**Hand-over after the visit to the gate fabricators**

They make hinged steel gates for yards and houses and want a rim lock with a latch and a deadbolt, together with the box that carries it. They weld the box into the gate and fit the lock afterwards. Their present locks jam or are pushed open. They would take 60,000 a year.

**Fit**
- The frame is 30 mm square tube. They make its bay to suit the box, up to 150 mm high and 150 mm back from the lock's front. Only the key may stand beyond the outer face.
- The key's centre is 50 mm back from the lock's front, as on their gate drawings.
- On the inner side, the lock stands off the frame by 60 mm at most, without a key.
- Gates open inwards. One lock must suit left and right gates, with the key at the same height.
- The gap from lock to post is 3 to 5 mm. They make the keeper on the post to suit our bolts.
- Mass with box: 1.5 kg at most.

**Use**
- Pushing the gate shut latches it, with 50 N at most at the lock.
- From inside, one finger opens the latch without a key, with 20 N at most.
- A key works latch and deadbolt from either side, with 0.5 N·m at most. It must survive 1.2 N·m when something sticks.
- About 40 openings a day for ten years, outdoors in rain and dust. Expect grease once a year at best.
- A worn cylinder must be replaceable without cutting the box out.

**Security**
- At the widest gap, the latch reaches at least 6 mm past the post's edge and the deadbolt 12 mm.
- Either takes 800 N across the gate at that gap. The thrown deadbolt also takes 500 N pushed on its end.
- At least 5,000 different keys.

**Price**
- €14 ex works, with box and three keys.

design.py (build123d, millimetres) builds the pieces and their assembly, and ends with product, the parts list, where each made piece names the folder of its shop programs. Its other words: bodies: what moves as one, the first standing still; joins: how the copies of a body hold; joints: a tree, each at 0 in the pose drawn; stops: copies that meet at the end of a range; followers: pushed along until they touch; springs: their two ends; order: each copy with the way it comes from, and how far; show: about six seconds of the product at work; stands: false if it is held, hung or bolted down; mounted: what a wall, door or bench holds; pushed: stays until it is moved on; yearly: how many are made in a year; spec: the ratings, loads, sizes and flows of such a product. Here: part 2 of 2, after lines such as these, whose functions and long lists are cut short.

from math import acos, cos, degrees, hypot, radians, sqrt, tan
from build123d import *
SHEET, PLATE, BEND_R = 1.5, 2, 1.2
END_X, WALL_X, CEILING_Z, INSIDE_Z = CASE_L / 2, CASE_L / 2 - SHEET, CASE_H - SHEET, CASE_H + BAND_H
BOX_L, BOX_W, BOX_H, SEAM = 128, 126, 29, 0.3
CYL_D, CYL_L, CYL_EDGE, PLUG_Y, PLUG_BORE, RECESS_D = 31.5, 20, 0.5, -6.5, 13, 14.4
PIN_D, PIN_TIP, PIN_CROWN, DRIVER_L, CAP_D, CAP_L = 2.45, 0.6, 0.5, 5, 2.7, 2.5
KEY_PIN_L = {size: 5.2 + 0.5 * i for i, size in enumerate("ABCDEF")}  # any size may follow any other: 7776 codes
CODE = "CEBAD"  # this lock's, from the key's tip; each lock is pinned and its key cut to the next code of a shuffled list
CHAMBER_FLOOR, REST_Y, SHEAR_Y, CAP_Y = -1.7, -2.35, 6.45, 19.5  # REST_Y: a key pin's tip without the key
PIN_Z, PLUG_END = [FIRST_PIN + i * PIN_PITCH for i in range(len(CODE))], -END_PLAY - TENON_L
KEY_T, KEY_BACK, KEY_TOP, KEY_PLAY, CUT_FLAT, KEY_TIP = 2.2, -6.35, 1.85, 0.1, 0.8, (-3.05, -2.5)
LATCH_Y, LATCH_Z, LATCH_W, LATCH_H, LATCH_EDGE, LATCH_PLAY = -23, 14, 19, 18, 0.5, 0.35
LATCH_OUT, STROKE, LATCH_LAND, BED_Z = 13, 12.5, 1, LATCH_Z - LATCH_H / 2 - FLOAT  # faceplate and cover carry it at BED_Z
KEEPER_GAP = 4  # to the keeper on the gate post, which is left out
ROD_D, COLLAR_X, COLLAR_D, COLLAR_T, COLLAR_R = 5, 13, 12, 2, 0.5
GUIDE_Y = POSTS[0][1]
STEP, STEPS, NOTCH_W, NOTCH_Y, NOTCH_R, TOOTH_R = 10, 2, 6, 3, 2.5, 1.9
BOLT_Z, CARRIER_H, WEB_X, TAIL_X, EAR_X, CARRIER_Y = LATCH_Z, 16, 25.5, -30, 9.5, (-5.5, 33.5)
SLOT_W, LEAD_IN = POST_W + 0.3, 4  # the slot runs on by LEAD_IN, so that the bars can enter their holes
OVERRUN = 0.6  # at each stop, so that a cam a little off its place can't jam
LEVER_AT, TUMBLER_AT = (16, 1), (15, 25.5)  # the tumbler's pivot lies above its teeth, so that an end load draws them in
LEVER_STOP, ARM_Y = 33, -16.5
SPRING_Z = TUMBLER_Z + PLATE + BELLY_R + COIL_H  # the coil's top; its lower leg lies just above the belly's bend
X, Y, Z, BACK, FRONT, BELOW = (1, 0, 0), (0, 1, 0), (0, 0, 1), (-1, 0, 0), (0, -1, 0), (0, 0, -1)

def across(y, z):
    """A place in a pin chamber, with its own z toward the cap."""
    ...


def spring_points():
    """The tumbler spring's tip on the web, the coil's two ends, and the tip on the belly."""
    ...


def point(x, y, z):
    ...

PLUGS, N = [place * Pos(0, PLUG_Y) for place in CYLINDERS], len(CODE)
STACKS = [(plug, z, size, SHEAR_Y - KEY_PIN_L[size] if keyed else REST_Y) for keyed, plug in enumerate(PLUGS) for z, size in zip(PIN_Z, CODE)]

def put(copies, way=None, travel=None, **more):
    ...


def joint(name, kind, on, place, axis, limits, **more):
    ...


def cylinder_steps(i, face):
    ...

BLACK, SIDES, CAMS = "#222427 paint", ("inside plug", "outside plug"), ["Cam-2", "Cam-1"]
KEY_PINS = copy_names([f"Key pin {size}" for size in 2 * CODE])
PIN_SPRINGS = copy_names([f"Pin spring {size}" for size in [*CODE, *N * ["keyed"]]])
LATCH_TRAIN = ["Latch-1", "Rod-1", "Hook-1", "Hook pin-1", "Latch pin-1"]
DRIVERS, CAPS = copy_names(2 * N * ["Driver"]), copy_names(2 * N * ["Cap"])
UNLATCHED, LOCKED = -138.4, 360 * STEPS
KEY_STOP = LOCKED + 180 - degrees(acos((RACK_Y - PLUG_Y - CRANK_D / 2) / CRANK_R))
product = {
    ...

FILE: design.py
    "joints": [
        joint("outside plug", "hinge", "frame", point(0, PLUG_Y, 0), BELOW, [UNLATCHED, KEY_STOP]),
        joint("inside plug", "hinge", "frame", point(0, PLUG_Y, INSIDE_Z), BELOW, [UNLATCHED, KEY_STOP],
              after={pin: SHEAR_Y - KEY_PIN_L[size] - REST_Y for pin, size in zip(KEY_PINS, CODE)}),
        # The key slides only at whole turns, and the plug turns only with the key right in
        joint("key", "slide", "outside plug", point(0, PLUG_Y, 0), BELOW, [0, CYL_L - PLUG_END], comes_out=True),
        joint("deadbolt", "slide", "frame", point(0, GUIDE_Y, BOLT_Z), X, [-OVERRUN, STEPS * STEP + OVERRUN], holds_by=["Tumbler-1", "Post-1"]),
        joint("tumbler", "hinge", "deadbolt", point(*TUMBLER_AT, BOLT_Z), BELOW, [0, 13]),
        joint("lever", "hinge", "deadbolt", point(*LEVER_AT, BOLT_Z), BELOW, [0, LEVER_STOP]),
        joint("latch", "slide", "frame", point(0, LATCH_Y, LATCH_Z), BACK, [0, STROKE]),
        *[joint(copy, "slide", on, (plug * across(0, z)).position, Y, [REST_Y - tip, KEY_TOP - tip])
          for k, (plug, z, size, tip) in enumerate(STACKS) for copy, on in ((KEY_PINS[k], SIDES[k // N]), (DRIVERS[k], "frame"))],
    ],
    "stops": [
        {"joint": "latch", "at": 0, "between": ["Hook-1", "Case-1"]},
        {"joint": "latch", "at": STROKE, "between": ["Latch-1", "Cover-1"]},
        {"joint": "deadbolt", "at": -OVERRUN, "between": ["Carrier-1", "Cover-1"]},
        {"joint": "deadbolt", "at": STEPS * STEP + OVERRUN, "between": ["Carrier-1", "Post-1"]},
        {"joint": "tumbler", "at": 0, "between": ["Tumbler-1", "Post-1"]},
        {"joint": "lever", "at": 0, "between": ["Lever-1", "Carrier-1"]},
        {"joint": "lever", "at": LEVER_STOP, "between": ["Lever-1", "Bar-1"]},
        {"joint": "key", "at": 0, "between": ["Key-1", "Plug-2"]},
    ],
    "followers": [
        {"joint": "deadbolt", "between": ["Carrier-1", *CAMS], "pushed": True},
        {"joint": "tumbler", "between": ["Tumbler-1", *CAMS], "toward": -1},
        # The lever needs no spring: whenever the deadbolt is in, the rod's collar presses it back to its lug
        {"joint": "lever", "between": ["Lever-1", *CAMS], "toward": -1},
        {"joint": "latch", "between": ["Rod-1", "Lever-1"], "toward": -1},
        *[{"joint": pin, "between": [pin, "Key-1"], "toward": -1} for pin in KEY_PINS[N:]],
        *[{"joint": driver, "between": [driver, pin, "Plug-1"], "toward": -1} for driver, pin in zip(DRIVERS[:N], KEY_PINS[:N])],
        *[{"joint": driver, "between": [driver, pin, "Plug-2", "Key-1"], "toward": -1} for driver, pin in zip(DRIVERS[N:], KEY_PINS[N:])],
    ],
    "springs": [
        {"copy": "Latch spring-1", "from": ["frame", point(-WALL_X, LATCH_Y, LATCH_Z)], "to": ["latch", point(COLLAR_X, LATCH_Y, LATCH_Z)]},
        {"copy": "Tumbler spring-1", "from": ["deadbolt", spring_points()[0] + point(*TUMBLER_AT, SPRING_Z)], "to": ["tumbler", spring_points()[-1] + point(*TUMBLER_AT, SPRING_Z)]},
        *[{"copy": spring, "from": [driver, (plug * across(tip + KEY_PIN_L[size] + DRIVER_L, z)).position], "to": ["frame", (plug * across(CAP_Y, z)).position]}
          for spring, driver, (plug, z, size, tip) in zip(PIN_SPRINGS, DRIVERS, STACKS)],
    ],
    "order": [
        put("Case-1"), put("Faceplate-1", BELOW, 30), put(["Post-1", "Post-2", "Pillar-1", "Pillar-2"], BELOW, 40), put("Boss-1", Z, 10),
        {"group": "inside cylinder", "steps": cylinder_steps(0, Z)}, put("@inside cylinder", Z, 25),
        put(["Cylinder screw-1", "Cylinder screw-2"], BELOW, 45), put("Cam-1", BELOW, 40), put(["Cam screw-1", "Cam screw-2"], BELOW, 40),
        {"group": "latch", "steps": [put("Rod-1"), put("Latch-1", X, 10), put("Latch pin-1", BELOW, 20), put("Latch spring-1", BACK, 75)]},
        put("@latch", X, 115), put("Hook-1", BACK, 10), put("Hook pin-1", FRONT, 12),
        {"group": "deadbolt", "steps": [
            put("Carrier-1"), put(["Bar-1", "Bar-2"], X, 8), put("Lever-1", FRONT, 20), put("Tumbler-1", BACK, 55), put("Tumbler spring-1", Y, 35),
            put(["Pivot-1", "Pivot-2"], Z, 22)]},
        # With the hook drawn, the deadbolt drops in, and lifts out for a change of cylinder. All its sliding faces and the latch are greased.
        put("@deadbolt", path=[[-LEAD_IN, 0, 0], [0, 0, -35]], aside={copy: [-LEAD_IN - 1, 0, 0] for copy in LATCH_TRAIN}),
        {"group": "cover", "steps": [
            put("Cover-1"), {"group": "outside cylinder", "steps": cylinder_steps(1, BELOW)}, put("@outside cylinder", BELOW, 10),
            put(["Cylinder screw-3", "Cylinder screw-4"], Z, 12), put("Cam-2", Z, 10), put(["Cam screw-3", "Cam screw-4"], Z, 10)]},
        put("@cover", BELOW, 25), put(["Cover screw-1", "Cover screw-2"], BELOW, 15),
        {"group": "box", "steps": [put("Box-1"), put("Guard-1", BELOW, 35), put(["Mount nut-1", "Mount nut-2"], BELOW, 35),
                                   put(["Flange nut-1", "Flange nut-2"], path=[[-2, 0, 0], [0, 0, -25]])]},
        put("@box", BELOW, 50), put(["Flange screw-1", "Flange screw-2"], X, 10), put(["Mount screw-1", "Mount screw-2"], Z, 36),
    ],
    "show": [{"move": {"latch": STROKE}, "seconds": 0.6}, {"move": {"latch": 0}, "seconds": 0.3},
             {"move": {"outside plug": UNLATCHED}, "seconds": 0.8}, {"move": {"outside plug": 0}, "seconds": 0.5},
             {"move": {"outside plug": LOCKED}, "seconds": 2.2}, {"move": {"outside plug": 0}, "seconds": 2.2}],
    "stands": False,
    "mounted": ["Box-1"],

    "spec": {
        "size": [BOX_L + PLATE + SHEET + LATCH_OUT, BOX_W, None], "grams": 1300,
        "work": [{"drive": "outside plug", "by": "finger", "out": "deadbolt", "travel": STEPS * STEP, "newtons": 30}],
        "loads": [{"on": "Latch-1", "newtons": 1000, "way": BELOW, "at": point(END_X + KEEPER_GAP, LATCH_Y, LATCH_Z + LATCH_H / 2)},
                  {"on": "Bar-1", "newtons": 1000, "way": BELOW},
                  *[{"on": "Hook-1", "newtons": 100, "way": way} for way in (BACK, Z)],
                  {"joint": "outside plug", "newton_metres": 1.5}],
    },
}
